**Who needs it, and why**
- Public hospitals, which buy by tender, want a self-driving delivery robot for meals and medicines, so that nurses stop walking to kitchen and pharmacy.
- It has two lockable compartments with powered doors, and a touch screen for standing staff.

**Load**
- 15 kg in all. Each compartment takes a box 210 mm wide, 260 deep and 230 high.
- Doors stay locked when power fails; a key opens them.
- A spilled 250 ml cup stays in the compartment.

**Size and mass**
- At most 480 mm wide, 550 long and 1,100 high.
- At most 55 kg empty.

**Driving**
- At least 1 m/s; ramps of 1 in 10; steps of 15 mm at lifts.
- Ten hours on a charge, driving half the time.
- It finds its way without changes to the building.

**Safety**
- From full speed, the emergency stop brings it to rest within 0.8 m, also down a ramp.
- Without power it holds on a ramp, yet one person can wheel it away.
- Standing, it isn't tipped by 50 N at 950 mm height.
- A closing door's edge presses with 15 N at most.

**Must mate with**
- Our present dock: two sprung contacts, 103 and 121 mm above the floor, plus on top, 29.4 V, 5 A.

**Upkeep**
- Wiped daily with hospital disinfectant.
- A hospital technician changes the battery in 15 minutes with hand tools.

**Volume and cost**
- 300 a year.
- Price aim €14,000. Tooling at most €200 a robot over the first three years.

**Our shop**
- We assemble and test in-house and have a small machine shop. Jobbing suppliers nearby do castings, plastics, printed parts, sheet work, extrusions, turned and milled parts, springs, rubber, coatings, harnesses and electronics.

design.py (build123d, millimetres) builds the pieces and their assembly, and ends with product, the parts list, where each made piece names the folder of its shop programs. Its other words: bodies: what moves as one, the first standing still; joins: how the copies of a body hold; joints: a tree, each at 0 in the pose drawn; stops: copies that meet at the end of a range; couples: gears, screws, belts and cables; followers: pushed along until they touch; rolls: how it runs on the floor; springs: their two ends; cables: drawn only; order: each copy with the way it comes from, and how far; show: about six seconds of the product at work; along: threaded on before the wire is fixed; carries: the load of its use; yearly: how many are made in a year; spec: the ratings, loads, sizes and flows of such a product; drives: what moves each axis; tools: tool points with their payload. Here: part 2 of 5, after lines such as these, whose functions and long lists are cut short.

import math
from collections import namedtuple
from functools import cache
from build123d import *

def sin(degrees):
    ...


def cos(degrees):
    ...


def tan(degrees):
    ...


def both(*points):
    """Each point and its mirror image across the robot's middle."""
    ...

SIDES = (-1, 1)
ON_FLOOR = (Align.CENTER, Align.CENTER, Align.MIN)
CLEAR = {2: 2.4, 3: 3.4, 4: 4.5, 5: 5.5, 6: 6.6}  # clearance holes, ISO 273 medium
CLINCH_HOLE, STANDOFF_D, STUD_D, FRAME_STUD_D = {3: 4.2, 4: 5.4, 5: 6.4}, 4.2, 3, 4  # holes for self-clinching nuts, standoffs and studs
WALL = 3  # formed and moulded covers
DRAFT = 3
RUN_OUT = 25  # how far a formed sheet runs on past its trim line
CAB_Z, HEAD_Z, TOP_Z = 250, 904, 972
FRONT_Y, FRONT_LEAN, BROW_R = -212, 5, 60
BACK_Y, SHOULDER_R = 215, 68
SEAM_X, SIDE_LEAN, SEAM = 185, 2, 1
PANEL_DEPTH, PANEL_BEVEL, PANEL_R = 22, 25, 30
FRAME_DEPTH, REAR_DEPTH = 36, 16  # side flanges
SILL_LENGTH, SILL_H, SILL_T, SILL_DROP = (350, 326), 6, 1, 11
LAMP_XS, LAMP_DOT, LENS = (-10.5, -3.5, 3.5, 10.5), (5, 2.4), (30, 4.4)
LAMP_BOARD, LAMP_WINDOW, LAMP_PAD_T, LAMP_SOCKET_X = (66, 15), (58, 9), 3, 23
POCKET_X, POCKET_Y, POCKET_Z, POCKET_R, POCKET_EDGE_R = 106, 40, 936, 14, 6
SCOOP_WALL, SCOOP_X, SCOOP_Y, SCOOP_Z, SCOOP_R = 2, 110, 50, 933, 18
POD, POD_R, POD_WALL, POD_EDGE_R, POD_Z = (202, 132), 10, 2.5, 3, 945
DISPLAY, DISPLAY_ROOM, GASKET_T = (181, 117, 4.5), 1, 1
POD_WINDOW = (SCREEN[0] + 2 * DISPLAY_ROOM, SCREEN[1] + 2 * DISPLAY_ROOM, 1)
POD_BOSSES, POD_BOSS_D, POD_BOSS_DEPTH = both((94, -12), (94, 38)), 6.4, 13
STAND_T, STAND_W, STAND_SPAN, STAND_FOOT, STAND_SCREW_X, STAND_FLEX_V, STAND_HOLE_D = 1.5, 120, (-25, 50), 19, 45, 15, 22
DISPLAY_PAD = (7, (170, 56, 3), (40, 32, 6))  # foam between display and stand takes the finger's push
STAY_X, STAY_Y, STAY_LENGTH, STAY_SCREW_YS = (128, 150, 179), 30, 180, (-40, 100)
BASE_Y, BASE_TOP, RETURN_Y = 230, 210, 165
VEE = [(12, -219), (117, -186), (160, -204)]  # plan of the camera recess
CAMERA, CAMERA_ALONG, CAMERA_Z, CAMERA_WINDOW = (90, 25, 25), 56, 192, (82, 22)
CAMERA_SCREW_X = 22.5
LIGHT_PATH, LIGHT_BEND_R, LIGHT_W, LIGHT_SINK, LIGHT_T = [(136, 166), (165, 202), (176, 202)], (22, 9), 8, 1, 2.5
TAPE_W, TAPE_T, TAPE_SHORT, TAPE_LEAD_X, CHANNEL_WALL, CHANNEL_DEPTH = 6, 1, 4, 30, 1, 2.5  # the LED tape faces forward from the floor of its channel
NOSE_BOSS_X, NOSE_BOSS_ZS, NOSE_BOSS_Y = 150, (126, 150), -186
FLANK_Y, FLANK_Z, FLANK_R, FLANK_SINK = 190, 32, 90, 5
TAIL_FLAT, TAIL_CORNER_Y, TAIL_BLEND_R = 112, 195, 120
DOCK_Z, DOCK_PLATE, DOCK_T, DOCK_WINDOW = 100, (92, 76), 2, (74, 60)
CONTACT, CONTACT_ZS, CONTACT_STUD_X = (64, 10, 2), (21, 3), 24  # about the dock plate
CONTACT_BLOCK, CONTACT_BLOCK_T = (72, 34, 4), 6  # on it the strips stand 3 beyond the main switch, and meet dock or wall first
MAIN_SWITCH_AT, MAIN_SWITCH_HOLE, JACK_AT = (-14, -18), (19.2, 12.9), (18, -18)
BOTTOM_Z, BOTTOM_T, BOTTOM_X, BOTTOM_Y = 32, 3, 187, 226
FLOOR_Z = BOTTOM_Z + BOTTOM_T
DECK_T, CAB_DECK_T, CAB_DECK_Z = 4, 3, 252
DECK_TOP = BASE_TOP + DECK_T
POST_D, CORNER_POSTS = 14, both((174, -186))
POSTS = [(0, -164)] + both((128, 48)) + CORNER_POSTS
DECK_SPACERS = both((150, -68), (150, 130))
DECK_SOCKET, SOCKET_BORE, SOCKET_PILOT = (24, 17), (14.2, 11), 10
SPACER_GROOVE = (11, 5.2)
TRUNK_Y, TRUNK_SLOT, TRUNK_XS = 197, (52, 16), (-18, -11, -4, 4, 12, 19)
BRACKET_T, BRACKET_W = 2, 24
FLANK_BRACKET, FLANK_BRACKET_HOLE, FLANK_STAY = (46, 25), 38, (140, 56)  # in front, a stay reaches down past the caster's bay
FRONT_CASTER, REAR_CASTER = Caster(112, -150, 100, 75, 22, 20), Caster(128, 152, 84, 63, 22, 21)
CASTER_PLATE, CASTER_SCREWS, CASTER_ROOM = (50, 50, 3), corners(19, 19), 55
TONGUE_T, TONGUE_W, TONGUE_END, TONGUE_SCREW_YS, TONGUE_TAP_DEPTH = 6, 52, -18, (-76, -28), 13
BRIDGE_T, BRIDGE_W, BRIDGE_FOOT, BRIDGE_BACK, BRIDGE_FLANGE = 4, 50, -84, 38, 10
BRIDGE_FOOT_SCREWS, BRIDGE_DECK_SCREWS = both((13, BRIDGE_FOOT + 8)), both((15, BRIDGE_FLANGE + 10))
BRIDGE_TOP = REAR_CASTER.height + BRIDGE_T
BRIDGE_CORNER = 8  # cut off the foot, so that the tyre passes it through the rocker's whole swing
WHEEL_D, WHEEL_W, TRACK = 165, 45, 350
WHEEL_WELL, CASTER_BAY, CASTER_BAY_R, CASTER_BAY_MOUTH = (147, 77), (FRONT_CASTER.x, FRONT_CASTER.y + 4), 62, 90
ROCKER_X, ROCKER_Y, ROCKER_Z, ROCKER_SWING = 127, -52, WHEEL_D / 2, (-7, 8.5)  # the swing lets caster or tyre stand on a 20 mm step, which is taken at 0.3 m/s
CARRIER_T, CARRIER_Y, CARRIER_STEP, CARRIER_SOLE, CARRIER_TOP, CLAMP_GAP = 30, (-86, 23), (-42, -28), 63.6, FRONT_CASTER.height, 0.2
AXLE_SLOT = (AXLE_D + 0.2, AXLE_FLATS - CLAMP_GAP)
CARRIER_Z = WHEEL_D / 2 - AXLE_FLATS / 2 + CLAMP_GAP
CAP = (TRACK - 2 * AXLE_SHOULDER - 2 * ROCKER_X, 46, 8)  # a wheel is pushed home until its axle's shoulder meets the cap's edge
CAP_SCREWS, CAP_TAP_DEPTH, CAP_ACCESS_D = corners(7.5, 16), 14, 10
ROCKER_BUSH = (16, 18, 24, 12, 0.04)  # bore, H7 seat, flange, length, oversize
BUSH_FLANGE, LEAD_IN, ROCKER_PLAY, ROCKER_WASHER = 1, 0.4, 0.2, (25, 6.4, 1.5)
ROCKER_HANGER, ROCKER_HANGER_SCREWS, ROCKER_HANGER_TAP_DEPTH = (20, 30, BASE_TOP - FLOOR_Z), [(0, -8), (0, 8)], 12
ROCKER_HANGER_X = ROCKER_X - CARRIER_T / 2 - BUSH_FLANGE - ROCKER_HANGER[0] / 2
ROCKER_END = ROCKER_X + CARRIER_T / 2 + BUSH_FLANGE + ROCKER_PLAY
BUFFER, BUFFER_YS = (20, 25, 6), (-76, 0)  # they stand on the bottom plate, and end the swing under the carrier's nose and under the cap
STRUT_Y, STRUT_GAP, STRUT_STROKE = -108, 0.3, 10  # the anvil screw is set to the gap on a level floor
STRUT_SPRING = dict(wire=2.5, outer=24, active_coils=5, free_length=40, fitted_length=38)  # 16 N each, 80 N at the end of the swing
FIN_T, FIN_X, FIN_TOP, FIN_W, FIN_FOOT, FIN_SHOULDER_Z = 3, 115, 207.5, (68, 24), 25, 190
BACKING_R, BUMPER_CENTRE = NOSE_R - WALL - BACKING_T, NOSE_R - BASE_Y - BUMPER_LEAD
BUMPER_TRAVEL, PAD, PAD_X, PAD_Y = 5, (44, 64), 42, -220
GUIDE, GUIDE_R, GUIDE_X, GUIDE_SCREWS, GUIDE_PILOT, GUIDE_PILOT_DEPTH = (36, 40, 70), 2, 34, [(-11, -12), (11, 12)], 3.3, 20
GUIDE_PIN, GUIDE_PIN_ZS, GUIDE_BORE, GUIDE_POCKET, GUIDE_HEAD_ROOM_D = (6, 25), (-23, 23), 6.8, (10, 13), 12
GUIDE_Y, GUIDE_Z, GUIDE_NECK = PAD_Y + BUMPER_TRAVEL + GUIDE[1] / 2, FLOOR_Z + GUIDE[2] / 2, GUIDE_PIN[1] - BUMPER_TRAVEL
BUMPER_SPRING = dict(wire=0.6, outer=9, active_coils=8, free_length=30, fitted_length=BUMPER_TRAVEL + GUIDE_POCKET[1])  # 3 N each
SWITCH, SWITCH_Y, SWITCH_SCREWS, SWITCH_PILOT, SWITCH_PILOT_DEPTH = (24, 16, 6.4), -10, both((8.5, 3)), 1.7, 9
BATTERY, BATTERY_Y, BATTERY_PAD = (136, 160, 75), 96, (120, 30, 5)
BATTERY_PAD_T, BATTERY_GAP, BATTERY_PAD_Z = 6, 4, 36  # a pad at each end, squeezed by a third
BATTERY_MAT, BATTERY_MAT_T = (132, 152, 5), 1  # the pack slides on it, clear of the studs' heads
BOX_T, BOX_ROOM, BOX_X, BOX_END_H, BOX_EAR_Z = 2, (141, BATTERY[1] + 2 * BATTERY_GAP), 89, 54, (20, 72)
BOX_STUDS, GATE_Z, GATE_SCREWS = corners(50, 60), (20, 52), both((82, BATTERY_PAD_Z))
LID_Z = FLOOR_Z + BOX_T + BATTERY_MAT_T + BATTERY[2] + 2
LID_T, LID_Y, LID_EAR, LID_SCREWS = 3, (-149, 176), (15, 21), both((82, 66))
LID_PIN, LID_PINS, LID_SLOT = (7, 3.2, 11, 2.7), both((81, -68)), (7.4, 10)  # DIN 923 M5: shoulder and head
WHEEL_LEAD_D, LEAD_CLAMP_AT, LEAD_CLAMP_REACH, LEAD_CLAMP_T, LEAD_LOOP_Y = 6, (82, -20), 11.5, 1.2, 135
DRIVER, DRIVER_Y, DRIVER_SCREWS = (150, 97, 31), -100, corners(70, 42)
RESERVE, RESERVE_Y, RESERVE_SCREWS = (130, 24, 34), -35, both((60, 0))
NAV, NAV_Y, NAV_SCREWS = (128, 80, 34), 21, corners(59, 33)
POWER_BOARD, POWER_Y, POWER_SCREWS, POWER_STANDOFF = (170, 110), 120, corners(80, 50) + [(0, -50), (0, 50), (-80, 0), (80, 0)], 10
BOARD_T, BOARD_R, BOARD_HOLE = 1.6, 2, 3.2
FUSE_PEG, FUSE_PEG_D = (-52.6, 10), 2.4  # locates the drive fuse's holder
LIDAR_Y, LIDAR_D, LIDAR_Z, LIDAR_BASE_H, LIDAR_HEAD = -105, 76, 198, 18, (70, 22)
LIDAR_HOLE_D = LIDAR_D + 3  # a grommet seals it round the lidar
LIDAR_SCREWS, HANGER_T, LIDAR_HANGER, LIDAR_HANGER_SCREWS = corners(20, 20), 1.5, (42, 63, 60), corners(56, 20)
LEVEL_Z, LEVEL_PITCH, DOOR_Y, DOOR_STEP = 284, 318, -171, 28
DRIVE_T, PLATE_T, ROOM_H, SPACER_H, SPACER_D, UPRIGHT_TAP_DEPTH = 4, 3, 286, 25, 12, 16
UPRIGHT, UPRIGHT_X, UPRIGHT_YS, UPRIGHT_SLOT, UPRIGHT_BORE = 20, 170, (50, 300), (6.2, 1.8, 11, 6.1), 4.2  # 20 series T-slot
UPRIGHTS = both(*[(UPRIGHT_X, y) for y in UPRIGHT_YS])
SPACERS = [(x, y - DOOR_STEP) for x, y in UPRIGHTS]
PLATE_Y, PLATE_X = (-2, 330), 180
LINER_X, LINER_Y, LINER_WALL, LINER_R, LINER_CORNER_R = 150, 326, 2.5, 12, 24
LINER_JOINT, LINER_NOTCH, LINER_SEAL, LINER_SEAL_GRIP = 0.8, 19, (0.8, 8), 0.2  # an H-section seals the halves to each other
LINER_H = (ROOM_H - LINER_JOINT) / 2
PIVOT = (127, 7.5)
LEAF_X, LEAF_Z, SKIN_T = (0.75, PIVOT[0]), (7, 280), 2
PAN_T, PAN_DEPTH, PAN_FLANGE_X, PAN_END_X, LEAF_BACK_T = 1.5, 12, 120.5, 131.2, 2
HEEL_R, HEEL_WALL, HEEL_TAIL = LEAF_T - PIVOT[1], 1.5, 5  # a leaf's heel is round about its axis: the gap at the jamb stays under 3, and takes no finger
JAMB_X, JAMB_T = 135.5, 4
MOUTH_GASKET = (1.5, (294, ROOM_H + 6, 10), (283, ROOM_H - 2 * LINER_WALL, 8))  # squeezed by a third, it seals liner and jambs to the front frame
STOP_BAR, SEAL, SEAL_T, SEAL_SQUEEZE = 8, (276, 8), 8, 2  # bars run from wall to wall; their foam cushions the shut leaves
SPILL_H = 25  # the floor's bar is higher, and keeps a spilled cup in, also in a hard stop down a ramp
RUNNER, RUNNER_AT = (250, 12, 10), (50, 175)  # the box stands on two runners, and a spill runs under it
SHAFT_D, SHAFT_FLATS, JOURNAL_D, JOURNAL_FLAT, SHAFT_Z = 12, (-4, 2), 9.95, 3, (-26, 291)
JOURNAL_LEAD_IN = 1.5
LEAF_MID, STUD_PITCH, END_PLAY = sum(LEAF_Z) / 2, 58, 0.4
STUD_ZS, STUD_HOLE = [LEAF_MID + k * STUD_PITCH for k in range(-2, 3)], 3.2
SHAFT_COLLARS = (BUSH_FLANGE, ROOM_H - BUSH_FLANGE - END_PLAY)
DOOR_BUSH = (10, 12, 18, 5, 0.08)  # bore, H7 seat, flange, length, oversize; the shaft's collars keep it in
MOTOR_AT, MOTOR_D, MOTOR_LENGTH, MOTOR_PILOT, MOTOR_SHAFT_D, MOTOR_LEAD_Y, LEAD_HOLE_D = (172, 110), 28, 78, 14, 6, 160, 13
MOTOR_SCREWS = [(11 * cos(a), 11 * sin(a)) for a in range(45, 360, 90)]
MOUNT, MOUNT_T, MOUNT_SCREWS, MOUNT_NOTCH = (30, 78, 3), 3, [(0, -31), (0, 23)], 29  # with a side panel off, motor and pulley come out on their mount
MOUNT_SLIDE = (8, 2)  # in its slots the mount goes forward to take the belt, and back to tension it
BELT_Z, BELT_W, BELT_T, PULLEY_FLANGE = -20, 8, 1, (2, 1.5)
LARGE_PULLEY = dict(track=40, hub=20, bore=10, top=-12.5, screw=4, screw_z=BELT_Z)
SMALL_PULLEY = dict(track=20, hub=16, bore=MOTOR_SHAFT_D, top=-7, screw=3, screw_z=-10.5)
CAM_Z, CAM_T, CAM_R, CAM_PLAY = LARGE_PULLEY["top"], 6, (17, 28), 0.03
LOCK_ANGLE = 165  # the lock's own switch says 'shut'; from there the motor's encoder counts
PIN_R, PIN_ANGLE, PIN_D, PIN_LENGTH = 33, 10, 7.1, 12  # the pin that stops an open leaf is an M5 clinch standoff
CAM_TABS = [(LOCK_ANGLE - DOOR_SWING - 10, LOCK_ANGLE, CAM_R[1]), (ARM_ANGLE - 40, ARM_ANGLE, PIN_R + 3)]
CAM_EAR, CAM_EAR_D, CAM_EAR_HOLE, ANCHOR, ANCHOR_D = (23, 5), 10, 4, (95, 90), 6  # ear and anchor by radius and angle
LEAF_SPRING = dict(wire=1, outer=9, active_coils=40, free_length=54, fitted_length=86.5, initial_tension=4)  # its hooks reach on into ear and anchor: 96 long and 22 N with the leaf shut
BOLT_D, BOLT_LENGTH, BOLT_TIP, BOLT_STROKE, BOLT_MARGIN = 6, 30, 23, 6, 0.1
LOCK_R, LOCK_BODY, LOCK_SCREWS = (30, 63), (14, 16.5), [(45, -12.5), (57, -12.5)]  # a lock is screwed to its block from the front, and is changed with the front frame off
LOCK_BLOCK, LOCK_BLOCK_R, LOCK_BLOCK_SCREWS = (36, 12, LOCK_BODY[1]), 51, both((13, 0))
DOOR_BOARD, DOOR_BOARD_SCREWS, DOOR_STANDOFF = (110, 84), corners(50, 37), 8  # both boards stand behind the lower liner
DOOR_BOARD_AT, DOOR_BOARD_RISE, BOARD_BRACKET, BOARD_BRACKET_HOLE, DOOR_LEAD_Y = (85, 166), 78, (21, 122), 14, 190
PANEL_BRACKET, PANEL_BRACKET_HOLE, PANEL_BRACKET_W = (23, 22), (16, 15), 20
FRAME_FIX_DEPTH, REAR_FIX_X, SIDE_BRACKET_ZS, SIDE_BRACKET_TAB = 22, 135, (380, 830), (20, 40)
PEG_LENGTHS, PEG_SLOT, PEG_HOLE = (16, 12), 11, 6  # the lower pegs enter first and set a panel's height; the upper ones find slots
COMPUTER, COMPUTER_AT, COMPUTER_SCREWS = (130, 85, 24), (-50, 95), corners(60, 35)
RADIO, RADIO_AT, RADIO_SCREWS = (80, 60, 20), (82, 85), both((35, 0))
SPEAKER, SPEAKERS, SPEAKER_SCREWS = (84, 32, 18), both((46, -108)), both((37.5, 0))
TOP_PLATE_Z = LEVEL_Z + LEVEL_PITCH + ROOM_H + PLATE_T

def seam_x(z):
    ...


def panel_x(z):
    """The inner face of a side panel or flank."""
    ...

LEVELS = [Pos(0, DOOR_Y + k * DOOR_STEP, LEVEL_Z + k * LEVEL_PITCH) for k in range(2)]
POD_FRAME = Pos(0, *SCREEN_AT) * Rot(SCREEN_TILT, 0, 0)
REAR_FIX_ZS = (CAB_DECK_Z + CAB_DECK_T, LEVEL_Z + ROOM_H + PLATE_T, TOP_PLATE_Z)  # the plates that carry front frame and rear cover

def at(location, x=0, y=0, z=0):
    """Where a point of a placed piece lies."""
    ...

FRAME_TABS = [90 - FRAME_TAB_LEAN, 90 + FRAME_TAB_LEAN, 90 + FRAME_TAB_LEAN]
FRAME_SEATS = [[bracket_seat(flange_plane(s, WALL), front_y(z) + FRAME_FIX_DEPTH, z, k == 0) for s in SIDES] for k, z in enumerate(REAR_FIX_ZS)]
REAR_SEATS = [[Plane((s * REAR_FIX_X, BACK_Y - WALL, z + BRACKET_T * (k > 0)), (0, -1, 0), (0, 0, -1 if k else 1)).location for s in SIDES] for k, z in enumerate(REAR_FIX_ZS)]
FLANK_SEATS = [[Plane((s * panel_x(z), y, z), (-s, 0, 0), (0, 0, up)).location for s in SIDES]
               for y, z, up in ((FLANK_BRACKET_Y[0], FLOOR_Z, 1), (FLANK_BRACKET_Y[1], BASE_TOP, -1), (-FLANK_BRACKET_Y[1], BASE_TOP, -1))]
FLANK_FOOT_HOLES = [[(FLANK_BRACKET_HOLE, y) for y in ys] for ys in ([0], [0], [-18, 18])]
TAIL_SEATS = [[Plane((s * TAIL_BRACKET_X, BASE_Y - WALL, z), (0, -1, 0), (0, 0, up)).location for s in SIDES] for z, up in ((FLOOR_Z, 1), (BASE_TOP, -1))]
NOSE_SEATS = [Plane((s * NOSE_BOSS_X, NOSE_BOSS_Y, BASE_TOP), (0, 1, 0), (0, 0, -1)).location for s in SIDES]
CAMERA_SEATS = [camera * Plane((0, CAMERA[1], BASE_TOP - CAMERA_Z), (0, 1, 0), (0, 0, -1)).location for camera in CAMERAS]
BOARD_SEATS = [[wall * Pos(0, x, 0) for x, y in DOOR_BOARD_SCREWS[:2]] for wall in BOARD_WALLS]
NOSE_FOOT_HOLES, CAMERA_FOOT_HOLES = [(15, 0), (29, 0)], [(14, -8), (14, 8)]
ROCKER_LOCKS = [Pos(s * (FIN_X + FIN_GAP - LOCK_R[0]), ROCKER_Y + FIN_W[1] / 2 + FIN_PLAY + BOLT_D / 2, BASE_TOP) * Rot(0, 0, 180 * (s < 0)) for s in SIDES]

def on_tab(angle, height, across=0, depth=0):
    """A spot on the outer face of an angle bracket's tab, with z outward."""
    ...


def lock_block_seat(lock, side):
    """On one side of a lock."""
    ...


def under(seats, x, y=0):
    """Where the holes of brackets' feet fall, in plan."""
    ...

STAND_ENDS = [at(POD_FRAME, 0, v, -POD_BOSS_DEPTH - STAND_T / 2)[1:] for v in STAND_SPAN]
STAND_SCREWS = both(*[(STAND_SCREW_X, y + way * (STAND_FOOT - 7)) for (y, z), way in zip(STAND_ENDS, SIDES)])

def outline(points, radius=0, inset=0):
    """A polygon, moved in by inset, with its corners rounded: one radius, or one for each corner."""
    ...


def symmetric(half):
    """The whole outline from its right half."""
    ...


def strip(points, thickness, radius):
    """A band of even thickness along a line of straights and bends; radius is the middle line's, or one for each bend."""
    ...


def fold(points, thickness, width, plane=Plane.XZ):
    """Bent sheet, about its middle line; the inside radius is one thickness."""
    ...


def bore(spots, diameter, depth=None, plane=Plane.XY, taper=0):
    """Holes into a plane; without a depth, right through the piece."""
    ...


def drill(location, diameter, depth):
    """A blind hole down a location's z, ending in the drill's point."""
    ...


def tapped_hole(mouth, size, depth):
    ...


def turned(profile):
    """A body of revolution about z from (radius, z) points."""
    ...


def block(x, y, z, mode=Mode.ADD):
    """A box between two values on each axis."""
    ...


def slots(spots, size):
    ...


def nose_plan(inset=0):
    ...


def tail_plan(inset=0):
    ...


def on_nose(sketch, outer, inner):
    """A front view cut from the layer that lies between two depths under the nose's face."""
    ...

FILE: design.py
def tape_band(width):
    """The light strip's outline up to its last bend."""
    knee, top = map(Vector, LIGHT_PATH[:2])
    half = [knee, top - (top - knee).normalized() * TAPE_SHORT]
    return strip([(-p.X, p.Y) for p in half[::-1]] + half, width, LIGHT_BEND_R[0])


def make_light_channel():
    with BuildPart() as channel:
        add(on_nose(tape_band(TAPE_W + 0.6 + 2 * CHANNEL_WALL), WALL, WALL + CHANNEL_DEPTH + CHANNEL_WALL))
        add(on_nose(tape_band(TAPE_W + 0.6), 0, WALL + CHANNEL_DEPTH), mode=Mode.SUBTRACT)
        bore([(TAPE_LEAD_X, LIGHT_PATH[0][1])], 5, plane=Plane.XZ)
    return channel.part


def make_sill_strip(length):
    with BuildPart() as sill:
        with BuildSketch():
            RectangleRounded(length, SILL_H, 2)
            add(slots([(x, 0) for x in LAMP_XS], LAMP_DOT), mode=Mode.SUBTRACT)
        extrude(amount=SILL_T)
    return sill.part


def make_lower_sill():
    return make_sill_strip(SILL_LENGTH[0])


def make_upper_sill():
    return make_sill_strip(SILL_LENGTH[1])


def make_sill_lens():
    with BuildPart() as lens:
        extrude(slots([(0, 0)], LENS), amount=WALL)
    return lens.part


def make_leaf_skin():
    with BuildPart() as skin:
        half = LEAF_Z[1] - LEAF_MID
        extrude(outline([(LEAF_X[0], -half), (LEAF_X[1], -half), (LEAF_X[1], half), (LEAF_X[0], half)], [1, 0, 0, 1]), amount=SKIN_T)
    return skin.part


# ======== Angle brackets


def make_angle(foot, tab, width, angle=90, foot_holes=(), foot_d=0, tab_holes=(), tab_d=0):
    """Foot along x and tab rising at the angle, both measured from the heel, where their outer faces meet."""
    half = BRACKET_T / 2
    with BuildPart() as bracket:
        fold([(foot, half), (half / tan(angle / 2), half), (tab * cos(angle) + half * sin(angle), tab * sin(angle) - half * cos(angle))], BRACKET_T, width)
        if foot_holes:
            bore(foot_holes, foot_d, BRACKET_T, Plane.XY.offset(BRACKET_T))
        if tab_holes:
            bore(tab_holes, tab_d, BRACKET_T, Plane(on_tab(angle, 0)))
    return bracket.part


def make_panel_bracket(angle):
    foot, tab = PANEL_BRACKET_HOLE
    return make_angle(*PANEL_BRACKET, PANEL_BRACKET_W, angle, [(foot, 0)], CLEAR[4], [(tab, 0)], CLINCH_HOLE[4])


def make_rear_bracket():
    return make_panel_bracket(90)


def make_lower_frame_bracket():
    return make_panel_bracket(FRAME_TABS[0])


def make_upper_frame_bracket():
    return make_panel_bracket(FRAME_TABS[1])


def make_lower_flank_bracket():
    return make_angle(*FLANK_BRACKET, BRACKET_W, 90 - SIDE_LEAN, FLANK_FOOT_HOLES[0], CLINCH_HOLE[4])


def make_upper_flank_bracket():
    return make_angle(*FLANK_BRACKET, BRACKET_W, 90 + SIDE_LEAN, FLANK_FOOT_HOLES[1], CLINCH_HOLE[4])


def make_flank_stay():
    return make_angle(FLANK_BRACKET[0], *FLANK_STAY, 90 + SIDE_LEAN, FLANK_FOOT_HOLES[2], CLINCH_HOLE[4])


def side_reach(z):
    """From a side panel's inner face to the middle of an upright."""
    return (panel_x(z) - UPRIGHT_X) / cos(SIDE_LEAN)


def make_long_side_bracket():
    reach = side_reach(SIDE_BRACKET_ZS[0])
    return make_angle(reach + 8, *SIDE_BRACKET_TAB, 90, [(reach, 0)], PEG_HOLE)


def make_short_side_bracket():
    reach = side_reach(SIDE_BRACKET_ZS[1])
    with BuildPart() as bracket:
        add(make_angle(reach + 8, *SIDE_BRACKET_TAB))
        extrude(Pos(reach, 0) * Rot(0, 0, 90) * slots([(0, 0)], (PEG_SLOT, PEG_HOLE)), amount=BRACKET_T, mode=Mode.SUBTRACT)
    return bracket.part


def make_nose_bracket():
    return make_angle(36, BASE_TOP - NOSE_BOSS_ZS[0] + 7, PANEL_BRACKET_W, 90, NOSE_FOOT_HOLES, CLINCH_HOLE[4], [(BASE_TOP - z, 0) for z in NOSE_BOSS_ZS], 3.9)


def make_camera_bracket():
    drop = BASE_TOP - CAMERA_Z
    return make_angle(20, drop + 9, 58, 90, CAMERA_FOOT_HOLES, CLINCH_HOLE[3], [(drop, s * CAMERA_SCREW_X) for s in SIDES], CLEAR[3])


BOARD_BRACKET_SPOTS = [(DOOR_BOARD_RISE + y, 0) for x, y in DOOR_BOARD_SCREWS[::2]]


def make_board_bracket():
    return make_angle(*BOARD_BRACKET, BRACKET_W, 90, [(BOARD_BRACKET_HOLE, 0)], CLEAR[4], BOARD_BRACKET_SPOTS, STANDOFF_D)


def make_head_stay():
    inner, web, outer = STAY_X
    low, high = BRACKET_T / 2, TOP_Z - WALL - TOP_PLATE_Z - BRACKET_T / 2
    with BuildPart() as stay:
        fold([(outer, low), (web, low), (web, high), (inner, high)], BRACKET_T, STAY_LENGTH)
        bore([(UPRIGHT_X, y - STAY_Y) for y in STAY_SCREW_YS], CLEAR[4])
    return stay.part


def make_screen_stand():
    floor = POCKET_Z + SCOOP_WALL + STAND_T / 2
    (y0, z0), (y1, z1) = STAND_ENDS
    with BuildPart() as stand:
        fold([(y0 - STAND_FOOT, floor), (y0, floor), (y0, z0), (y1, z1), (y1, floor), (y1 + STAND_FOOT, floor)], STAND_T, STAND_W, Plane.YZ)
        seat = Plane(POD_FRAME * Pos(0, 0, -POD_BOSS_DEPTH))
        with BuildSketch(seat):
            with Locations((0, (POD_BOSSES[0][1] + POD_BOSSES[-1][1]) / 2)):
                RectangleRounded(POD[0] - 2 * POD_WALL - 1, POD_BOSSES[-1][1] - POD_BOSSES[0][1] + 10, 3)
        extrude(amount=-STAND_T)
        bore(POD_BOSSES, 3.2, STAND_T, seat)
        bore([(0, STAND_FLEX_V)], STAND_HOLE_D, STAND_T, seat)
        bore(STAND_SCREWS, CLINCH_HOLE[3], STAND_T, Plane.XY.offset(floor + STAND_T / 2))
    return stand.part


# ======== Chassis


def about(centres, spots):
    """A pattern repeated at several places."""
    return [(cx + x, cy + y) for cx, cy in centres for x, y in spots]


REAR_CASTERS, GUIDES, ROCKER_HANGERS = both(REAR_CASTER[:2]), both((GUIDE_X, GUIDE_Y)), both((ROCKER_HANGER_X, ROCKER_Y))
BOTTOM_NUTS, DECK_NUTS = (under(seats, PANEL_BRACKET_HOLE[0]) for seats in TAIL_SEATS)
BUFFERS, STRUTS = both(*[(ROCKER_X, y) for y in BUFFER_YS]), both((ROCKER_X, STRUT_Y))


def flank_spots(k):
    return [spot for hole in FLANK_FOOT_HOLES[k] for spot in under(FLANK_SEATS[k], *hole)]


def make_bottom_plate():
    with BuildPart() as plate:
        with BuildSketch():
            add(tail_plan(WALL + 2))
            Rectangle(2 * BOTTOM_X, 2 * BASE_Y, align=(Align.CENTER, Align.MAX))
            with Locations((0, BASE_Y)):
                Rectangle(2 * BOTTOM_X, 4 * BASE_Y, align=(Align.CENTER, Align.MAX), mode=Mode.INTERSECT)
            Rectangle(2 * BOTTOM_X, 20)
            add(nose_plan(BASE_Y - BOTTOM_Y), mode=Mode.INTERSECT)
            fillet(vertices().filter_by(lambda v: abs(v.X) > BOTTOM_X - 1 and v.Y > RETURN_Y), 14)
            fillet(vertices().filter_by(lambda v: abs(v.X) > BOTTOM_X - 1 and v.Y < -RETURN_Y), 8)
            with Locations(*both((WHEEL_WELL[0] + WHEEL_W, 0))):
                RectangleRounded(2 * WHEEL_W, 2 * WHEEL_WELL[1], 6, mode=Mode.SUBTRACT)
            with Locations(*both(CASTER_BAY)):
                Circle(CASTER_BAY_R, mode=Mode.SUBTRACT)
                Rectangle(CASTER_BAY_MOUTH, BASE_Y, align=(Align.CENTER, Align.MAX), mode=Mode.SUBTRACT)
        extrude(amount=BOTTOM_T)
        bore(REAR_CASTERS, 2 * CASTER_ROOM)
        bore(POSTS + BUFFERS + about(ROCKER_HANGERS, ROCKER_HANGER_SCREWS), CLEAR[6])
        bore(about(REAR_CASTERS, BRIDGE_FOOT_SCREWS), CLEAR[5])
        bore(about([(0, BATTERY_Y)], BOX_STUDS), CLEAR[3])
        bore(flank_spots(0) + about(GUIDES, GUIDE_SCREWS), CLEAR[4])
        bore(BOTTOM_NUTS, CLINCH_HOLE[4])
        bore(about(both((ROCKER_X, 0)), CAP_SCREWS), CAP_ACCESS_D)
    return plate.part


def make_caster_bridge():
    """Stands on the bottom plate, passes over a rear caster, and rises to carry the sensor deck."""
    half = BRIDGE_T / 2
    leg, shelf, top = -CASTER_ROOM - half, BRIDGE_TOP - FLOOR_Z - half, BASE_TOP - FLOOR_Z - half
    with BuildPart() as bridge:
        fold([(BRIDGE_FOOT, half), (leg, half), (leg, shelf), (BRIDGE_BACK, shelf), (BRIDGE_BACK, top), (BRIDGE_FLANGE, top)], BRIDGE_T, BRIDGE_W, Plane.YZ)
        chamfer(bridge.edges().filter_by(Axis.Z).group_by(Axis.Y)[0], BRIDGE_CORNER)
        for spots, z in ((BRIDGE_FOOT_SCREWS, half), (CASTER_SCREWS, shelf), (BRIDGE_DECK_SCREWS, top)):
            bore(spots, CLINCH_HOLE[5], BRIDGE_T, Plane.XY.offset(z + half))
    return bridge.part


TONGUE_SCREWS = [(0, y) for y in TONGUE_SCREW_YS]
TONGUE_CASTER = (FRONT_CASTER.x - ROCKER_X, FRONT_CASTER.y)


def make_caster_tongue():
    """Carries a front caster on the right-hand rocker; turned over, it serves the left."""
    (x, y), half, arm = TONGUE_CASTER, TONGUE_W / 2, CARRIER_T / 2
    with BuildPart() as tongue:
        extrude(outline([(x - half, y - half), (arm, y - half), (arm, TONGUE_END), (-arm, TONGUE_END), (-arm, y + half + 30), (x - half, y + half)], 5), amount=TONGUE_T)
        bore(TONGUE_SCREWS, CLEAR[6])
        bore(about([TONGUE_CASTER], CASTER_SCREWS), 5)
        bore([(0, STRUT_Y)], 6)
    return tongue.part


def pillar(diameter, length, thread, depth):
    """A round bar with chamfered ends, each with a blind tapped hole."""
    with BuildPart() as bar:
        Cylinder(diameter / 2, length, align=ON_FLOOR)
        chamfer(bar.edges().filter_by(GeomType.CIRCLE), 0.5)
        for end in (Pos(0, 0, length), Rot(180, 0, 0)):
            tapped_hole(end, thread, depth)
    return bar.part


POST = dict(diameter=POST_D, length=BASE_TOP - FLOOR_Z, thread=6, depth=11)
DECK_SPACER = dict(diameter=POST_D, length=CAB_DECK_Z - DECK_SOCKET[1] + SOCKET_BORE[1] - DECK_TOP, thread=6, depth=11)
ROCKER_SHAFT = dict(diameter=ROCKER_BUSH[0] - 0.05, length=2 * ROCKER_END, thread=6, depth=13)


def make_post():
    return pillar(**POST)


def make_deck_spacer():
    """Tapped below; the groove at its top takes a socket's set screw."""
    r, length, (root, width) = POST_D / 2, DECK_SPACER["length"], SPACER_GROOVE
    low, high = (length - SOCKET_BORE[1] / 2 + way * width / 2 for way in SIDES)
    with BuildPart() as spacer:
        turned([(0, 0), (r - 0.5, 0), (r, 0.5), (r, low), (root / 2, low), (root / 2, high), (r, high), (r, length - 1), (r - 1, length), (0, length)])
        tapped_hole(Rot(180, 0, 0), DECK_SPACER["thread"], DECK_SPACER["depth"])
    return spacer.part


def make_deck_socket():
    """Its mouth is at z = 0."""
    (outer, height), (inner, depth) = DECK_SOCKET, SOCKET_BORE
    with BuildPart() as cup:
        turned([(inner / 2 + 1, 0), (outer / 2 - 0.5, 0), (outer / 2, 0.5), (outer / 2, height), (3, height), (3, depth), (inner / 2, depth), (inner / 2, 1)])
        drill(Rot(180, 0, 0), SOCKET_PILOT, depth)
        bore([(0, depth / 2)], 5, outer / 2, Plane.YZ.offset(outer / 2))
    return cup.part


def make_rocker_shaft():
    return pillar(**ROCKER_SHAFT)


def sleeve(outer, inner, length):
    with BuildPart() as tube:
        with BuildSketch():
            Circle(outer / 2)
            Circle(inner / 2, mode=Mode.SUBTRACT)
        extrude(amount=length)
    return tube.part


def coil(spring):
    return sleeve(spring["outer"], spring["outer"] - 2 * spring["wire"], spring["fitted_length"])


def make_bumper_spring():
    return coil(BUMPER_SPRING)


def make_rocker_fin():
    """Stands on a caster tongue, under its two screws; the origin is over the rocker's shaft. Turned about, it serves the left."""
    floor, x, half = CARRIER_TOP + TONGUE_T, FIN_X - ROCKER_X, FIN_T / 2
    (foot, head), top = (w / 2 for w in FIN_W), FIN_TOP - floor
    with BuildPart() as fin:
        fold([(x + FIN_FOOT, half), (x, half), (x, top)], FIN_T, FIN_W[0])
        side = symmetric([(foot, -1), (foot, 5 * FIN_T), (head, FIN_SHOULDER_Z - floor), (head, top)])
        extrude(Plane.YZ * outline(side, [0, 5, 5, 1.5, 1.5, 5, 5, 0]), amount=FIN_FOOT, both=True, mode=Mode.INTERSECT)
        bore(about([(0, -ROCKER_Y)], TONGUE_SCREWS), CLEAR[6])
    return fin.part


def make_strut_spring():
    return coil(STRUT_SPRING)


def carrier_outline():
    """The rocker from the side: the axle's clamp behind, the nose that meets its buffer in front, the tongue's seat on top."""
    (front, back), (low, high) = CARRIER_Y, CARRIER_STEP
    points = [(high, CARRIER_Z), (back, CARRIER_Z), (back, CARRIER_TOP), (front, CARRIER_TOP), (front, CARRIER_SOLE), (low, CARRIER_SOLE)]
    return outline(points, [11, 2, 2, 2, 2, 11])


def make_wheel_carrier():
    with BuildPart() as carrier:
        extrude(Plane.YZ * carrier_outline(), amount=CARRIER_T / 2, both=True)
        with Locations((0, 0, CARRIER_Z)):
            Box(2 * CARRIER_T, *AXLE_SLOT, align=ON_FLOOR, mode=Mode.SUBTRACT)
        bore([(ROCKER_Y, ROCKER_Z)], ROCKER_BUSH[1], plane=Plane.YZ)
        chamfer(carrier.edges().filter_by(GeomType.CIRCLE).filter_by(lambda e: abs(e.radius - ROCKER_BUSH[1] / 2) < 0.01 and e.is_closed), LEAD_IN)
        for x, y in CAP_SCREWS:
            tapped_hole(Pos(x, y, CARRIER_Z) * Rot(180, 0, 0), 5, CAP_TAP_DEPTH)
        for x, y in TONGUE_SCREWS:
            tapped_hole(Pos(x, y, CARRIER_TOP), 6, TONGUE_TAP_DEPTH)
    return carrier.part


def make_rocker_hanger():
    """Stands between bottom plate and sensor deck; a set screw from the front holds the shaft."""
    (_, long, high), axis = ROCKER_HANGER, ROCKER_Z - FLOOR_Z
    with BuildPart() as hanger:
        Box(*ROCKER_HANGER, align=ON_FLOOR)
        bore([(0, axis)], ROCKER_BUSH[0], plane=Plane.YZ)
        chamfer(hanger.edges().filter_by(GeomType.CIRCLE), LEAD_IN)
        bore([(0, axis)], 5, long / 2, Plane.XZ.offset(long / 2))
        for end in (Pos(0, 0, high), Rot(180, 0, 0)):
            for x, y in ROCKER_HANGER_SCREWS:
                tapped_hole(end * Pos(x, y), 6, ROCKER_HANGER_TAP_DEPTH)
    return hanger.part


def make_clamp_cap():
    with BuildPart() as cap:
        with BuildSketch():
            RectangleRounded(*CAP[:2], 3)
        extrude(amount=CAP[2])
        bore(CAP_SCREWS, CLEAR[5])
    return cap.part


def make_battery_box():
    """Open to the rear, where two ears take the gate and the lid."""
    half, (wide, long) = BOX_T / 2, BOX_ROOM
    wall, end, ear, top = wide / 2 + half, long / 2 + half, long / 2 - half, LID_Z - FLOOR_Z - half
    with BuildPart() as box:
        fold([(-BOX_X, top), (-wall, top), (-wall, half), (wall, half), (wall, top), (BOX_X, top)], BOX_T, long - 6 * BOX_T)
        fold([(-end, BOX_END_H), (-end, half), (0, half)], BOX_T, wide - 2 * BOX_T - 4, Plane.YZ)
        for s in SIDES:
            fold([(s * wall, 0), (s * wall, ear), (s * BOX_X, ear)], BOX_T, BOX_EAR_Z[1] - BOX_EAR_Z[0], Plane.XY.offset(sum(BOX_EAR_Z) / 2))
        bore(LID_PINS, CLEAR[5])
        bore(GATE_SCREWS + LID_SCREWS, CLINCH_HOLE[4], plane=Plane.XZ)
        bore(BOX_STUDS + both(LEAD_CLAMP_AT), STUD_D)
    return box.part


def make_battery_gate():
    with BuildPart() as gate:
        extrude(outline(symmetric([(BOX_X, z) for z in GATE_Z]), 4), amount=BOX_T)
        bore(GATE_SCREWS, CLEAR[4])
    return gate.part


def make_battery_pad():
    with BuildPart() as pad:
        with BuildSketch():
            RectangleRounded(*BATTERY_PAD)
        extrude(amount=BATTERY_PAD_T)
    return pad.part


def make_battery_mat():
    with BuildPart() as mat:
        with BuildSketch():
            RectangleRounded(*BATTERY_MAT)
        extrude(amount=BATTERY_MAT_T)
    return mat.part


LID_STUDS = about([(0, DRIVER_Y)], DRIVER_SCREWS) + about([(0, RESERVE_Y)], RESERVE_SCREWS) + about([(0, NAV_Y)], NAV_SCREWS)
BOX_BACK = BATTERY_Y + BOX_ROOM[1] / 2

def make_battery_lid():
    """Its narrow front part runs between the pins, which end in two open slots; two ears hang behind the box's."""
    (front, back), (pin_x, pin_y), (slot, reach), (ear, drop), half = LID_Y, LID_PINS[1], LID_SLOT, LID_EAR, LID_T / 2
    narrow, step = pin_x - slot / 2, BATTERY_Y + pin_y - reach
    with BuildPart() as lid:
        with BuildSketch():
            radii = [5, 0, 1, 0]
            add(outline(symmetric([(narrow, front), (narrow, step), (BOX_X, step), (BOX_X, back)]), radii + radii[::-1]))
            with Locations(*both((pin_x, step))):
                SlotCenterToCenter(2 * reach, slot, rotation=90, mode=Mode.SUBTRACT)
        extrude(amount=LID_T)
        for s in SIDES:
            fold([(back - 5, half), (BOX_BACK + half, half), (BOX_BACK + half, -drop)], LID_T, ear, Plane.YZ.offset(s * (BOX_X - ear / 2)))
        bore([(x, FLOOR_Z + z - LID_Z) for x, z in LID_SCREWS], CLEAR[4], plane=Plane.XZ)
        bore(about([(0, POWER_Y)], POWER_SCREWS), STANDOFF_D)
        bore(LID_STUDS, STUD_D)
    return lid.part


def make_lidar_hanger():
    half, (leg, reach, width) = HANGER_T / 2, LIDAR_HANGER
    low, high = -half, BASE_TOP - LIDAR_Z - half
    with BuildPart() as hanger:
        fold([(-reach, high), (-leg, high), (-leg, low), (leg, low), (leg, high), (reach, high)], HANGER_T, width)
        bore(LIDAR_SCREWS, CLEAR[3])
        bore(LIDAR_HANGER_SCREWS, CLINCH_HOLE[3])
    return hanger.part


def trunk_slot(y, grow=0):
    return slots([(0, y)], (TRUNK_SLOT[0] + 2 * grow, TRUNK_SLOT[1] + 2 * grow))


def make_sensor_deck():
    seam = seam_x(DECK_TOP)
    cheek = [(seam - 4, FLANK_Y + 6), (seam + 2, FLANK_Y), (seam + PANEL_DEPTH - 3, FLANK_Y - 9), (seam + PANEL_DEPTH + SEAM, FLANK_Y - 28)]
    half = VEE + [(x, -y) for x, y in cheek] + cheek[::-1] + [(TAIL_FLAT, BASE_Y)]
    radii = [10, 3, 10] + [6, 6, 16, 30] + [30, 16, 6, 6] + [TAIL_BLEND_R]
    with BuildPart() as deck:
        extrude(outline(symmetric(half), radii + radii[::-1]), amount=DECK_T)
        extrude(trunk_slot(TRUNK_Y), amount=DECK_T, mode=Mode.SUBTRACT)
        bore([(0, LIDAR_Y)], LIDAR_HOLE_D)
        bore(POSTS + DECK_SPACERS + STRUTS + about(ROCKER_HANGERS, ROCKER_HANGER_SCREWS), CLEAR[6])
        bore(about(REAR_CASTERS, BRIDGE_DECK_SCREWS), CLEAR[5])
        bore(DECK_M4, CLEAR[4])
        bore(DECK_M3, CLEAR[3])
        bore(DECK_NUTS, CLINCH_HOLE[4])
        bore([at(lock_block_seat(lock, s), *spot)[:2] for s, lock in zip(SIDES, ROCKER_LOCKS) for spot in LOCK_BLOCK_SCREWS], 4)
    return deck.part


DECK_M4 = [spot for hole in NOSE_FOOT_HOLES for spot in under(NOSE_SEATS, *hole)] + flank_spots(1) + flank_spots(2)
DECK_M3 = [spot for hole in CAMERA_FOOT_HOLES for spot in under(CAMERA_SEATS, *hole)] + about([(0, LIDAR_Y)], LIDAR_HANGER_SCREWS)


def make_cable_duct():
    gap = CAB_DECK_Z - DECK_TOP
    with BuildPart() as duct:
        extrude(trunk_slot(0, 1.5), amount=gap)
        extrude(Plane.XY.offset(-DECK_T) * trunk_slot(0, -0.2), amount=gap + DECK_T + CAB_DECK_T)
        chamfer([e for f in duct.faces().filter_by(Plane.XY).sort_by(Axis.Z)[::3] for e in f.edges()], 0.5)
        extrude(trunk_slot(0, -2), amount=2 * gap, both=True, mode=Mode.SUBTRACT)
    return duct.part


def cover_spots(k):
    return under(FRAME_SEATS[k] + REAR_SEATS[k], PANEL_BRACKET_HOLE[0])


CAB_DECK_NUTS = {5: about([(0, DOOR_Y)], SPACERS), 4: cover_spots(0) + under(BOARD_SEATS[0], BOARD_BRACKET_HOLE)}


def make_cabinet_deck():
    narrow, wide = seam_x(CAB_Z) - WALL - 3, panel_x(CAB_Z) - 2
    front, back = FRONT_Y + FRAME_DEPTH + 4, BACK_Y - FRAME_DEPTH - 4
    half = [(narrow, FRONT_Y + WALL + 2), (narrow, front), (wide, front), (wide, back), (narrow, back), (narrow, BACK_Y - WALL - 1)]
    with BuildPart() as deck:
        extrude(outline(symmetric(half), 3), amount=CAB_DECK_T)
        extrude(trunk_slot(TRUNK_Y), amount=CAB_DECK_T, mode=Mode.SUBTRACT)
        bore(DECK_SPACERS, CLEAR[6])
        for size, spots in CAB_DECK_NUTS.items():
            bore(spots, CLINCH_HOLE[size])
    return deck.part


PAD_PINS = [(GUIDE_X - PAD_X, z) for z in GUIDE_PIN_ZS]


def make_bumper_pad():
    """For the right-hand guide; turned over, it serves the left."""
    with BuildPart() as pad:
        Box(PAD[0], 30, PAD[1], align=(Align.CENTER, Align.MAX, Align.CENTER))
        with Locations((-PAD_X, BUMPER_CENTRE - PAD_Y, 0)):
            Cylinder(BACKING_R, 2 * PAD[1], mode=Mode.INTERSECT)
        bore(PAD_PINS, 5, plane=Plane.XZ)
    return pad.part


def switch_seat(side):
    """A bumper switch lies on its guide's outer side."""
    return Pos(side * GUIDE[0] / 2, SWITCH_Y, 0) * Rot(0, side * 90, 0)


GUIDE_PILOTS = [(Pos(x, y, -GUIDE[2] / 2) * Rot(180, 0, 0), GUIDE_PILOT, GUIDE_PILOT_DEPTH) for x, y in GUIDE_SCREWS]
GUIDE_PILOTS += [(switch_seat(s) * Pos(x, y, 0), SWITCH_PILOT, SWITCH_PILOT_DEPTH) for s in SIDES for x, y in SWITCH_SCREWS]


def make_bumper_guide():
    pins = [(0, z) for z in GUIDE_PIN_ZS]
    with BuildPart() as guide:
        with BuildSketch(Plane.XZ):
            RectangleRounded(GUIDE[0], GUIDE[2], GUIDE_R)
        extrude(amount=GUIDE[1] / 2, both=True)
        front = Plane.XZ.offset(GUIDE[1] / 2)
        bore(pins, GUIDE_BORE, plane=front)
        bore(pins, *GUIDE_POCKET, front)
        bore(pins, GUIDE_HEAD_ROOM_D, GUIDE[1], front.offset(-GUIDE_NECK))
        for pilot in GUIDE_PILOTS:
            drill(*pilot)
    return guide.part


CONTACT_STUDS = both(*[(CONTACT_STUD_X, z) for z in CONTACT_ZS])


def make_dock_plate():
    with BuildPart() as plate:
        with BuildSketch():
            RectangleRounded(*DOCK_PLATE, 6)
            with Locations(MAIN_SWITCH_AT):
                Rectangle(*MAIN_SWITCH_HOLE, mode=Mode.SUBTRACT)
        extrude(amount=DOCK_T)
        bore(CONTACT_STUDS, CLEAR[3])
        bore([JACK_AT], 8.3)
    return plate.part


def make_contact_block():
    with BuildPart() as riser:
        with BuildSketch():
            with Locations((0, sum(CONTACT_ZS) / 2)):
                RectangleRounded(*CONTACT_BLOCK)
        extrude(amount=CONTACT_BLOCK_T)
        bore(CONTACT_STUDS, CLEAR[3])
    return riser.part


def make_charging_strip():
    with BuildPart() as contact:
        extrude(slots([(0, 0)], CONTACT[:2]), amount=CONTACT[2])
        bore(both((CONTACT_STUD_X, 0)), STUD_D)
    return contact.part


# ======== Compartments

PIVOTS = both(PIVOT)


def on_pivot(side, angle=0):
    """A frame on a leaf's axis whose x points along the angle, as measured for the right-hand leaf."""
    return Pos(side * PIVOT[0], PIVOT[1], 0) * Rot(0, 0, angle if side > 0 else 180 - angle)


ANCHOR_SPOTS = [at(on_pivot(s, ANCHOR[1]), ANCHOR[0])[:2] for s in SIDES]
DRIVE_NUTS = about(both(MOTOR_AT), MOUNT_SCREWS)
PIN_SPOTS = [at(on_pivot(s, PIN_ANGLE), PIN_R)[:2] for s in SIDES]
LOCK_SPOTS = [at(lock_block_seat(on_pivot(s, LOCK_ANGLE), -s), *spot)[:2] for s in SIDES for spot in LOCK_BLOCK_SCREWS]


def make_drive_plate():
    front, back = PLATE_Y
    half = [(PLATE_X - 18, front), (PLATE_X, front + 14), (PLATE_X, UPRIGHT_YS[1] + 14), (PLATE_X - 16, back)]
    with BuildPart() as plate:
        extrude(outline(symmetric(half), 4), amount=DRIVE_T)
        with BuildSketch():
            with Locations(*both((MOTOR_AT[0] + MOUNT_NOTCH / 2, MOTOR_AT[1] - (MOUNT_SLIDE[0] - MOUNT_SLIDE[1]) / 2))):
                RectangleRounded(2 * MOUNT_NOTCH, MOUNT_NOTCH + sum(MOUNT_SLIDE) - 2, 13)
        extrude(amount=DRIVE_T, mode=Mode.SUBTRACT)
        bore(PIVOTS, DOOR_BUSH[1])
        bore(UPRIGHTS + SPACERS, CLEAR[5])
        bore(both((UPRIGHT_X, MOTOR_LEAD_Y)), LEAD_HOLE_D)
        bore(DRIVE_NUTS, CLINCH_HOLE[4])
        bore(PIN_SPOTS, PIN_D)
        bore(ANCHOR_SPOTS + LOCK_SPOTS, 4)
    return plate.part


LOCK_BLOCK_TAPS = [(r - LOCK_BLOCK_R, z) for r, z in LOCK_SCREWS]


def make_lock_block():
    """Hangs under z = 0."""
    with BuildPart() as holder:
        Box(*LOCK_BLOCK, align=(Align.CENTER, Align.CENTER, Align.MAX))
        bore(LOCK_BLOCK_SCREWS, CLEAR[4])
        bore(LOCK_BLOCK_TAPS, 3, plane=Plane.XZ)
    return holder.part


def make_motor_mount():
    with BuildPart() as mount:
        with BuildSketch():
            RectangleRounded(*MOUNT)
        extrude(amount=MOUNT_T)
        bore([(0, 0)], MOTOR_PILOT + 0.3)
        bore(MOTOR_SCREWS, CLEAR[3])
        with BuildSketch():
            with Locations(*[(x, y + (MOUNT_SLIDE[0] - MOUNT_SLIDE[1]) / 2) for x, y in MOUNT_SCREWS]):
                SlotCenterToCenter(sum(MOUNT_SLIDE), CLEAR[4], rotation=90)
        extrude(amount=MOUNT_T, mode=Mode.SUBTRACT)
    return mount.part


def in_level(k, spots):
    return [(x, y - LEVELS[k].position.Y) for x, y in spots]


HEAD_UNIT_SPOTS = about([COMPUTER_AT], COMPUTER_SCREWS) + about([RADIO_AT], RADIO_SCREWS) + about(SPEAKERS, SPEAKER_SCREWS)
STAY_SPOTS = both(*[(UPRIGHT_X, y) for y in STAY_SCREW_YS])
NUTS_OVER = [in_level(0, under(BOARD_SEATS[1], BOARD_BRACKET_HOLE)), []]
FRAME_STUDS = in_level(1, cover_spots(2)[:2])  # their heads lie flush over the liner
NUTS_UNDER = [in_level(0, cover_spots(1)), in_level(1, cover_spots(2)[2:] + STAY_SPOTS)]
CEILING_SLOTS = [[(0, TRUNK_Y), (-DOOR_BOARD_AT[0], DOOR_LEAD_Y)], [(0, TRUNK_Y)]]


def make_ceiling(k):
    """The plate over a compartment. It carries the leaves' upper bushes and the covers' brackets."""
    (front, _), y0 = PLATE_Y, LEVELS[k].position.Y
    narrow, back = seam_x(REAR_FIX_ZS[k + 1]) - WALL - 2 * BRACKET_T - 1, BACK_Y - WALL - 2 * BRACKET_T - 1 - y0
    first, last = UPRIGHT_YS[0] - 12, UPRIGHT_YS[1] + 12
    half = [(narrow, front), (narrow, first - 10), (PLATE_X, first), (PLATE_X, last), (narrow, last + 10), (narrow, back)]
    with BuildPart() as plate:
        extrude(outline(symmetric(half), 3), amount=PLATE_T)
        extrude(slots(in_level(k, CEILING_SLOTS[k]), TRUNK_SLOT), amount=PLATE_T, mode=Mode.SUBTRACT)
        bore(PIVOTS, DOOR_BUSH[1])
        bore(UPRIGHTS, CLEAR[5])
        bore(NUTS_OVER[k] + NUTS_UNDER[k], CLINCH_HOLE[4])
        if k:
            bore(in_level(k, HEAD_UNIT_SPOTS), STUD_D)
            bore(FRAME_STUDS, FRAME_STUD_D)
    return plate.part


def make_shelf_plate():
    return make_ceiling(0)


def make_top_plate():
    return make_ceiling(1)


def upright_section():
    opening, lip, wide, deep = UPRIGHT_SLOT
    face = UPRIGHT / 2
    slot = symmetric([(opening / 2, face + 1), (opening / 2, face - lip), (wide / 2, face - lip), (wide / 2, face - lip - 1.5), (wide / 2 - deep + lip + 1.5, face - deep)])
    with BuildSketch(mode=Mode.PRIVATE) as section:
        RectangleRounded(UPRIGHT, UPRIGHT, 1.5)
        with PolarLocations(0, 4):
            add(outline(slot, [0, 0, 0.4, 0.5, 0.5, 0.5, 0.5, 0.4, 0, 0]), mode=Mode.SUBTRACT)
        Circle(UPRIGHT_BORE / 2, mode=Mode.SUBTRACT)
    return section.sketch


def make_upright():
    with BuildPart() as upright:
        extrude(upright_section(), amount=ROOM_H)
        bore([(0, 0)], 5, UPRIGHT_TAP_DEPTH, Plane.XY.offset(ROOM_H))
        bore([(0, 0)], 5, UPRIGHT_TAP_DEPTH, Plane.XY.offset(UPRIGHT_TAP_DEPTH))
    return upright.part


def make_level_spacer():
    with BuildPart() as spacer:
        add(sleeve(SPACER_D, CLEAR[5], SPACER_H))
        chamfer(spacer.edges().filter_by(GeomType.CIRCLE).group_by(Edge.radius)[-1], 0.5)
    return spacer.part


@cache
def liner_form(inset=0):
    """Half a liner, as the upper one hangs: its ceiling at z = 0."""
    front = PLATE_Y[0] - 2 * RUN_OUT
    with BuildPart(mode=Mode.PRIVATE) as form:
        plan = outline(symmetric([(LINER_X, front), (LINER_X, LINER_Y)]), LINER_CORNER_R - inset, inset * (1 / cos(DRAFT) - tan(DRAFT)))
        extrude(Plane.XY.offset(-inset) * plan, amount=-LINER_H - RUN_OUT, taper=-DRAFT)
        fillet(form.faces().sort_by(Axis.Z)[-1].edges(), LINER_R - inset)
    return form.part


def liner_notch():
    """Room for the two bushes; between them the floor runs on to the front."""
    with BuildSketch(mode=Mode.PRIVATE) as notches:
        with Locations(*both((PIVOT[0], PLATE_Y[0]))):
            SlotCenterToCenter(2 * (PIVOT[1] - PLATE_Y[0]), LINER_NOTCH, rotation=90)
    return notches.sketch


def make_liner_half():
    with BuildPart() as liner:
        add(liner_form())
        block((-250, 250), (PLATE_Y[0], 2 * LINER_Y), (-LINER_H, 1), Mode.INTERSECT)
        add(liner_form(LINER_WALL), mode=Mode.SUBTRACT)
        extrude(liner_notch(), amount=LINER_R, both=True, mode=Mode.SUBTRACT)
    return liner.part


LINER_INNER_X = LINER_X - LINER_WALL * (1 / cos(DRAFT) - tan(DRAFT))


def mouth_bar(height):
    """Its ends follow the liner's rounded corners; y points away from the floor."""
    r = LINER_R - LINER_WALL
    with BuildPart() as bar:
        extrude(outline(symmetric([(LINER_INNER_X, 0), (LINER_INNER_X + LINER_H * tan(DRAFT), LINER_H)]), [r, 0, 0, r]), amount=STOP_BAR)
        block((-2 * LINER_X, 2 * LINER_X), (0, height), (0, STOP_BAR), Mode.INTERSECT)
    return bar.part


def make_door_stop():
    return mouth_bar(STOP_BAR)


def make_spill_bar():
    return mouth_bar(SPILL_H)


def make_box_runner():
    with BuildPart() as runner:
        extrude(slots([(0, 0)], RUNNER[:2]), amount=RUNNER[2])
    return runner.part


def make_door_jamb():
    """Fills the liner's mouth from its wall to a leaf's heel; y runs up from the compartment's middle."""
    half, r = ROOM_H / 2 - LINER_WALL, LINER_R - LINER_WALL
    with BuildPart() as jamb:
        points = [(JAMB_X, -half), (LINER_INNER_X, -half), (LINER_INNER_X + half * tan(DRAFT), 0), (LINER_INNER_X, half), (JAMB_X, half)]
        extrude(outline(points, [0, r, 0, r, 0]), amount=JAMB_T)
    return jamb.part


def make_door_seal():
    with BuildPart() as seal:
        with BuildSketch():
            RectangleRounded(*SEAL, 1)
        extrude(amount=SEAL_T)
    return seal.part


PAN_TOP, PAN_EDGE = LEAF_Z[1] - LEAF_MID - 0.5, LEAF_X[0] + 0.5
LEAF_BACK = (PIVOT[0] - HEEL_TAIL - PAN_EDGE, 2 * PAN_TOP, 1)


def make_leaf_pan():
    """Lies on the skin's back: x from the robot's middle, y up the leaf."""
    half, bend, top, edge = PAN_T / 2, 2 * PAN_T, PAN_TOP, PAN_EDGE
    with BuildPart() as pan:
        start = edge + bend + 2
        fold([(half - top, PAN_DEPTH), (half - top, half), (top - half, half), (top - half, PAN_DEPTH)], PAN_T, PAN_FLANGE_X - start, Plane.YZ.offset((start + PAN_FLANGE_X) / 2))
        fold([(edge + half, PAN_DEPTH), (edge + half, half), (PAN_END_X, half)], PAN_T, 2 * (top - bend - 2))
        bore([(PIVOT[0], z - LEAF_MID) for z in STUD_ZS], STUD_D)
    return pan.part


def make_leaf_back():
    """Closes the pan toward the load."""
    with BuildPart() as back:
        with BuildSketch():
            RectangleRounded(*LEAF_BACK)
        extrude(amount=LEAF_BACK_T)
    return back.part


def heel_section():
    """About the right-hand leaf's axis: it carries the skin's face on, passes round shaft and nuts, and meets the leaf's back."""
    face, seat, inner = -PIVOT[1], SKIN_T - PIVOT[1], HEEL_R - HEEL_WALL
    with BuildSketch(mode=Mode.PRIVATE) as section:
        with BuildLine():
            lip = Polyline((math.sqrt(inner ** 2 - seat ** 2), seat), (0, seat), (0, face), (math.sqrt(HEEL_R ** 2 - face ** 2), face))
            tail = Polyline((0, HEEL_R), (-HEEL_TAIL, HEEL_R), (-HEEL_TAIL, inner), (0, inner))
            ThreePointArc(lip @ 1, (HEEL_R, 0), tail @ 0)
            ThreePointArc(tail @ 1, (inner, 0), lip @ 0)
        make_face()
    return section.sketch


def make_leaf_heel():
    with BuildPart() as heel:
        extrude(heel_section(), amount=LEAF_Z[1] - LEAF_MID, both=True)
    return heel.part


def make_leaf_shaft():
    low, high = SHAFT_Z
    (foot, head), r, j = SHAFT_COLLARS, SHAFT_D / 2, JOURNAL_D / 2
    with BuildPart() as shaft:
        turned([(0, low), (j - 0.5, low), (j, low + 0.5), (j, foot), (r, foot), (r, head), (j, head), (j, high - JOURNAL_LEAD_IN), (j - JOURNAL_LEAD_IN, high), (0, high)])
        for s, flat in zip(SIDES, SHAFT_FLATS):
            block((-r, r), sorted((flat, s * 2 * r)), LEAF_Z, Mode.SUBTRACT)
            block(sorted((s * JOURNAL_FLAT, s * r)), (-r, r), (low, CAM_Z + CAM_T), Mode.SUBTRACT)
        bore([(0, z) for z in STUD_ZS], STUD_HOLE, plane=Plane.XZ)
    return shaft.part


def pulley_profile(track, hub, bore, top, **_):
    r, (high, thick) = track / 2, PULLEY_FLANGE
    upper, lower = BELT_Z + BELT_W / 2 + 0.5, BELT_Z - BELT_W / 2 - 0.5
    return [(bore / 2, top - 0.4), (bore / 2 + 0.4, top), (hub / 2, top), (hub / 2, upper + thick), (r + high, upper + thick), (r + high, upper), (r, upper),
            (r, lower), (r + high, lower), (r + high, lower - thick), (bore / 2, lower - thick)]


def make_pulley(sizes):
    with BuildPart() as pulley:
        turned(pulley_profile(**sizes))
        bore([(0, sizes["screw_z"])], sizes["screw"], sizes["track"], Plane.XZ)
    return pulley.part


def make_large_pulley():
    return make_pulley(LARGE_PULLEY)


def make_small_pulley():
    return make_pulley(SMALL_PULLEY)


def cam_hole(play=CAM_PLAY):
    with BuildSketch(mode=Mode.PRIVATE) as hole:
        Circle(JOURNAL_D / 2 + play)
        Rectangle(2 * (JOURNAL_FLAT + play), 2 * JOURNAL_D, mode=Mode.INTERSECT)
    return hole.sketch


def make_door_cam(play=CAM_PLAY):
    """The bolt rides on the wide rim through the whole swing, and drops behind it only when the leaf is shut. The long tab meets the stop pin; the ear takes the spring's hook."""
    hub, tip = CAM_R
    with BuildPart() as cam:
        with BuildSketch():
            for start, end, reach in CAM_TABS:
                with BuildSketch():
                    Polygon((0, 0), *[(2 * reach * cos(a), 2 * reach * sin(a)) for a in (start, (start + end) / 2, end)], align=None)
                    Circle(reach, mode=Mode.INTERSECT)
            with Locations(Rot(0, 0, LOCK_ANGLE)):
                Rectangle(2 * tip, BOLT_D + 2 * BOLT_MARGIN, align=(Align.MIN, Align.CENTER), mode=Mode.SUBTRACT)
            Circle(hub)
            fillet(vertices().filter_by(lambda v: math.hypot(v.X, v.Y) > hub + 1), 1)
            with Locations(Rot(0, 0, CAM_EAR[1])):
                SlotCenterPoint((CAM_EAR[0] / 2, 0), (CAM_EAR[0], 0), CAM_EAR_D)
            with Locations(Rot(0, 0, CAM_EAR[1]) * Pos(CAM_EAR[0], 0)):
                Circle(CAM_EAR_HOLE / 2, mode=Mode.SUBTRACT)
            add(cam_hole(play), mode=Mode.SUBTRACT)
        extrude(amount=CAM_T)
    return cam.part


def make_leaf_spring():
    return coil(LEAF_SPRING)


def foam_frame(thickness, outer, window):
    with BuildPart() as pad:
        with BuildSketch():
            RectangleRounded(*outer)
            RectangleRounded(*window, mode=Mode.SUBTRACT)
        extrude(amount=thickness)
    return pad.part


LAMP_PAD = (LAMP_PAD_T, (*LAMP_BOARD, 1), (*LAMP_WINDOW, 1))
DISPLAY_GASKET = (GASKET_T, (*DISPLAY[:2], 1), POD_WINDOW)


def make_lamp_pad():
    return foam_frame(*LAMP_PAD)


def make_mouth_gasket():
    return foam_frame(*MOUTH_GASKET)


def make_display_pad():
    return foam_frame(*DISPLAY_PAD)


def make_display_gasket():
    return foam_frame(*DISPLAY_GASKET)


# ======== Circuit boards


def bare_board(size, holes=()):
    with BuildPart() as board:
        with BuildSketch():
            RectangleRounded(*size, BOARD_R)
        extrude(amount=BOARD_T)
        if holes:
            bore(holes, BOARD_HOLE)
    return board.part


def make_power_board():
    with BuildPart() as board:
        add(bare_board(POWER_BOARD, POWER_SCREWS))
        bore([FUSE_PEG], FUSE_PEG_D)
    return board.part


def make_door_board():
    return bare_board(DOOR_BOARD, DOOR_BOARD_SCREWS)


def make_lamp_board():
    return bare_board(LAMP_BOARD)


# ======== Bought units

HUB_Z = (-22, -19, 17, 22)  # cover, drum's mouth, drum's floor, drum's face
HUB_BEARING_ZS = (-22, 11)
HUB_SCREWS = [(58.5 * cos(a), 58.5 * sin(a)) for a in range(0, 360, 60)]
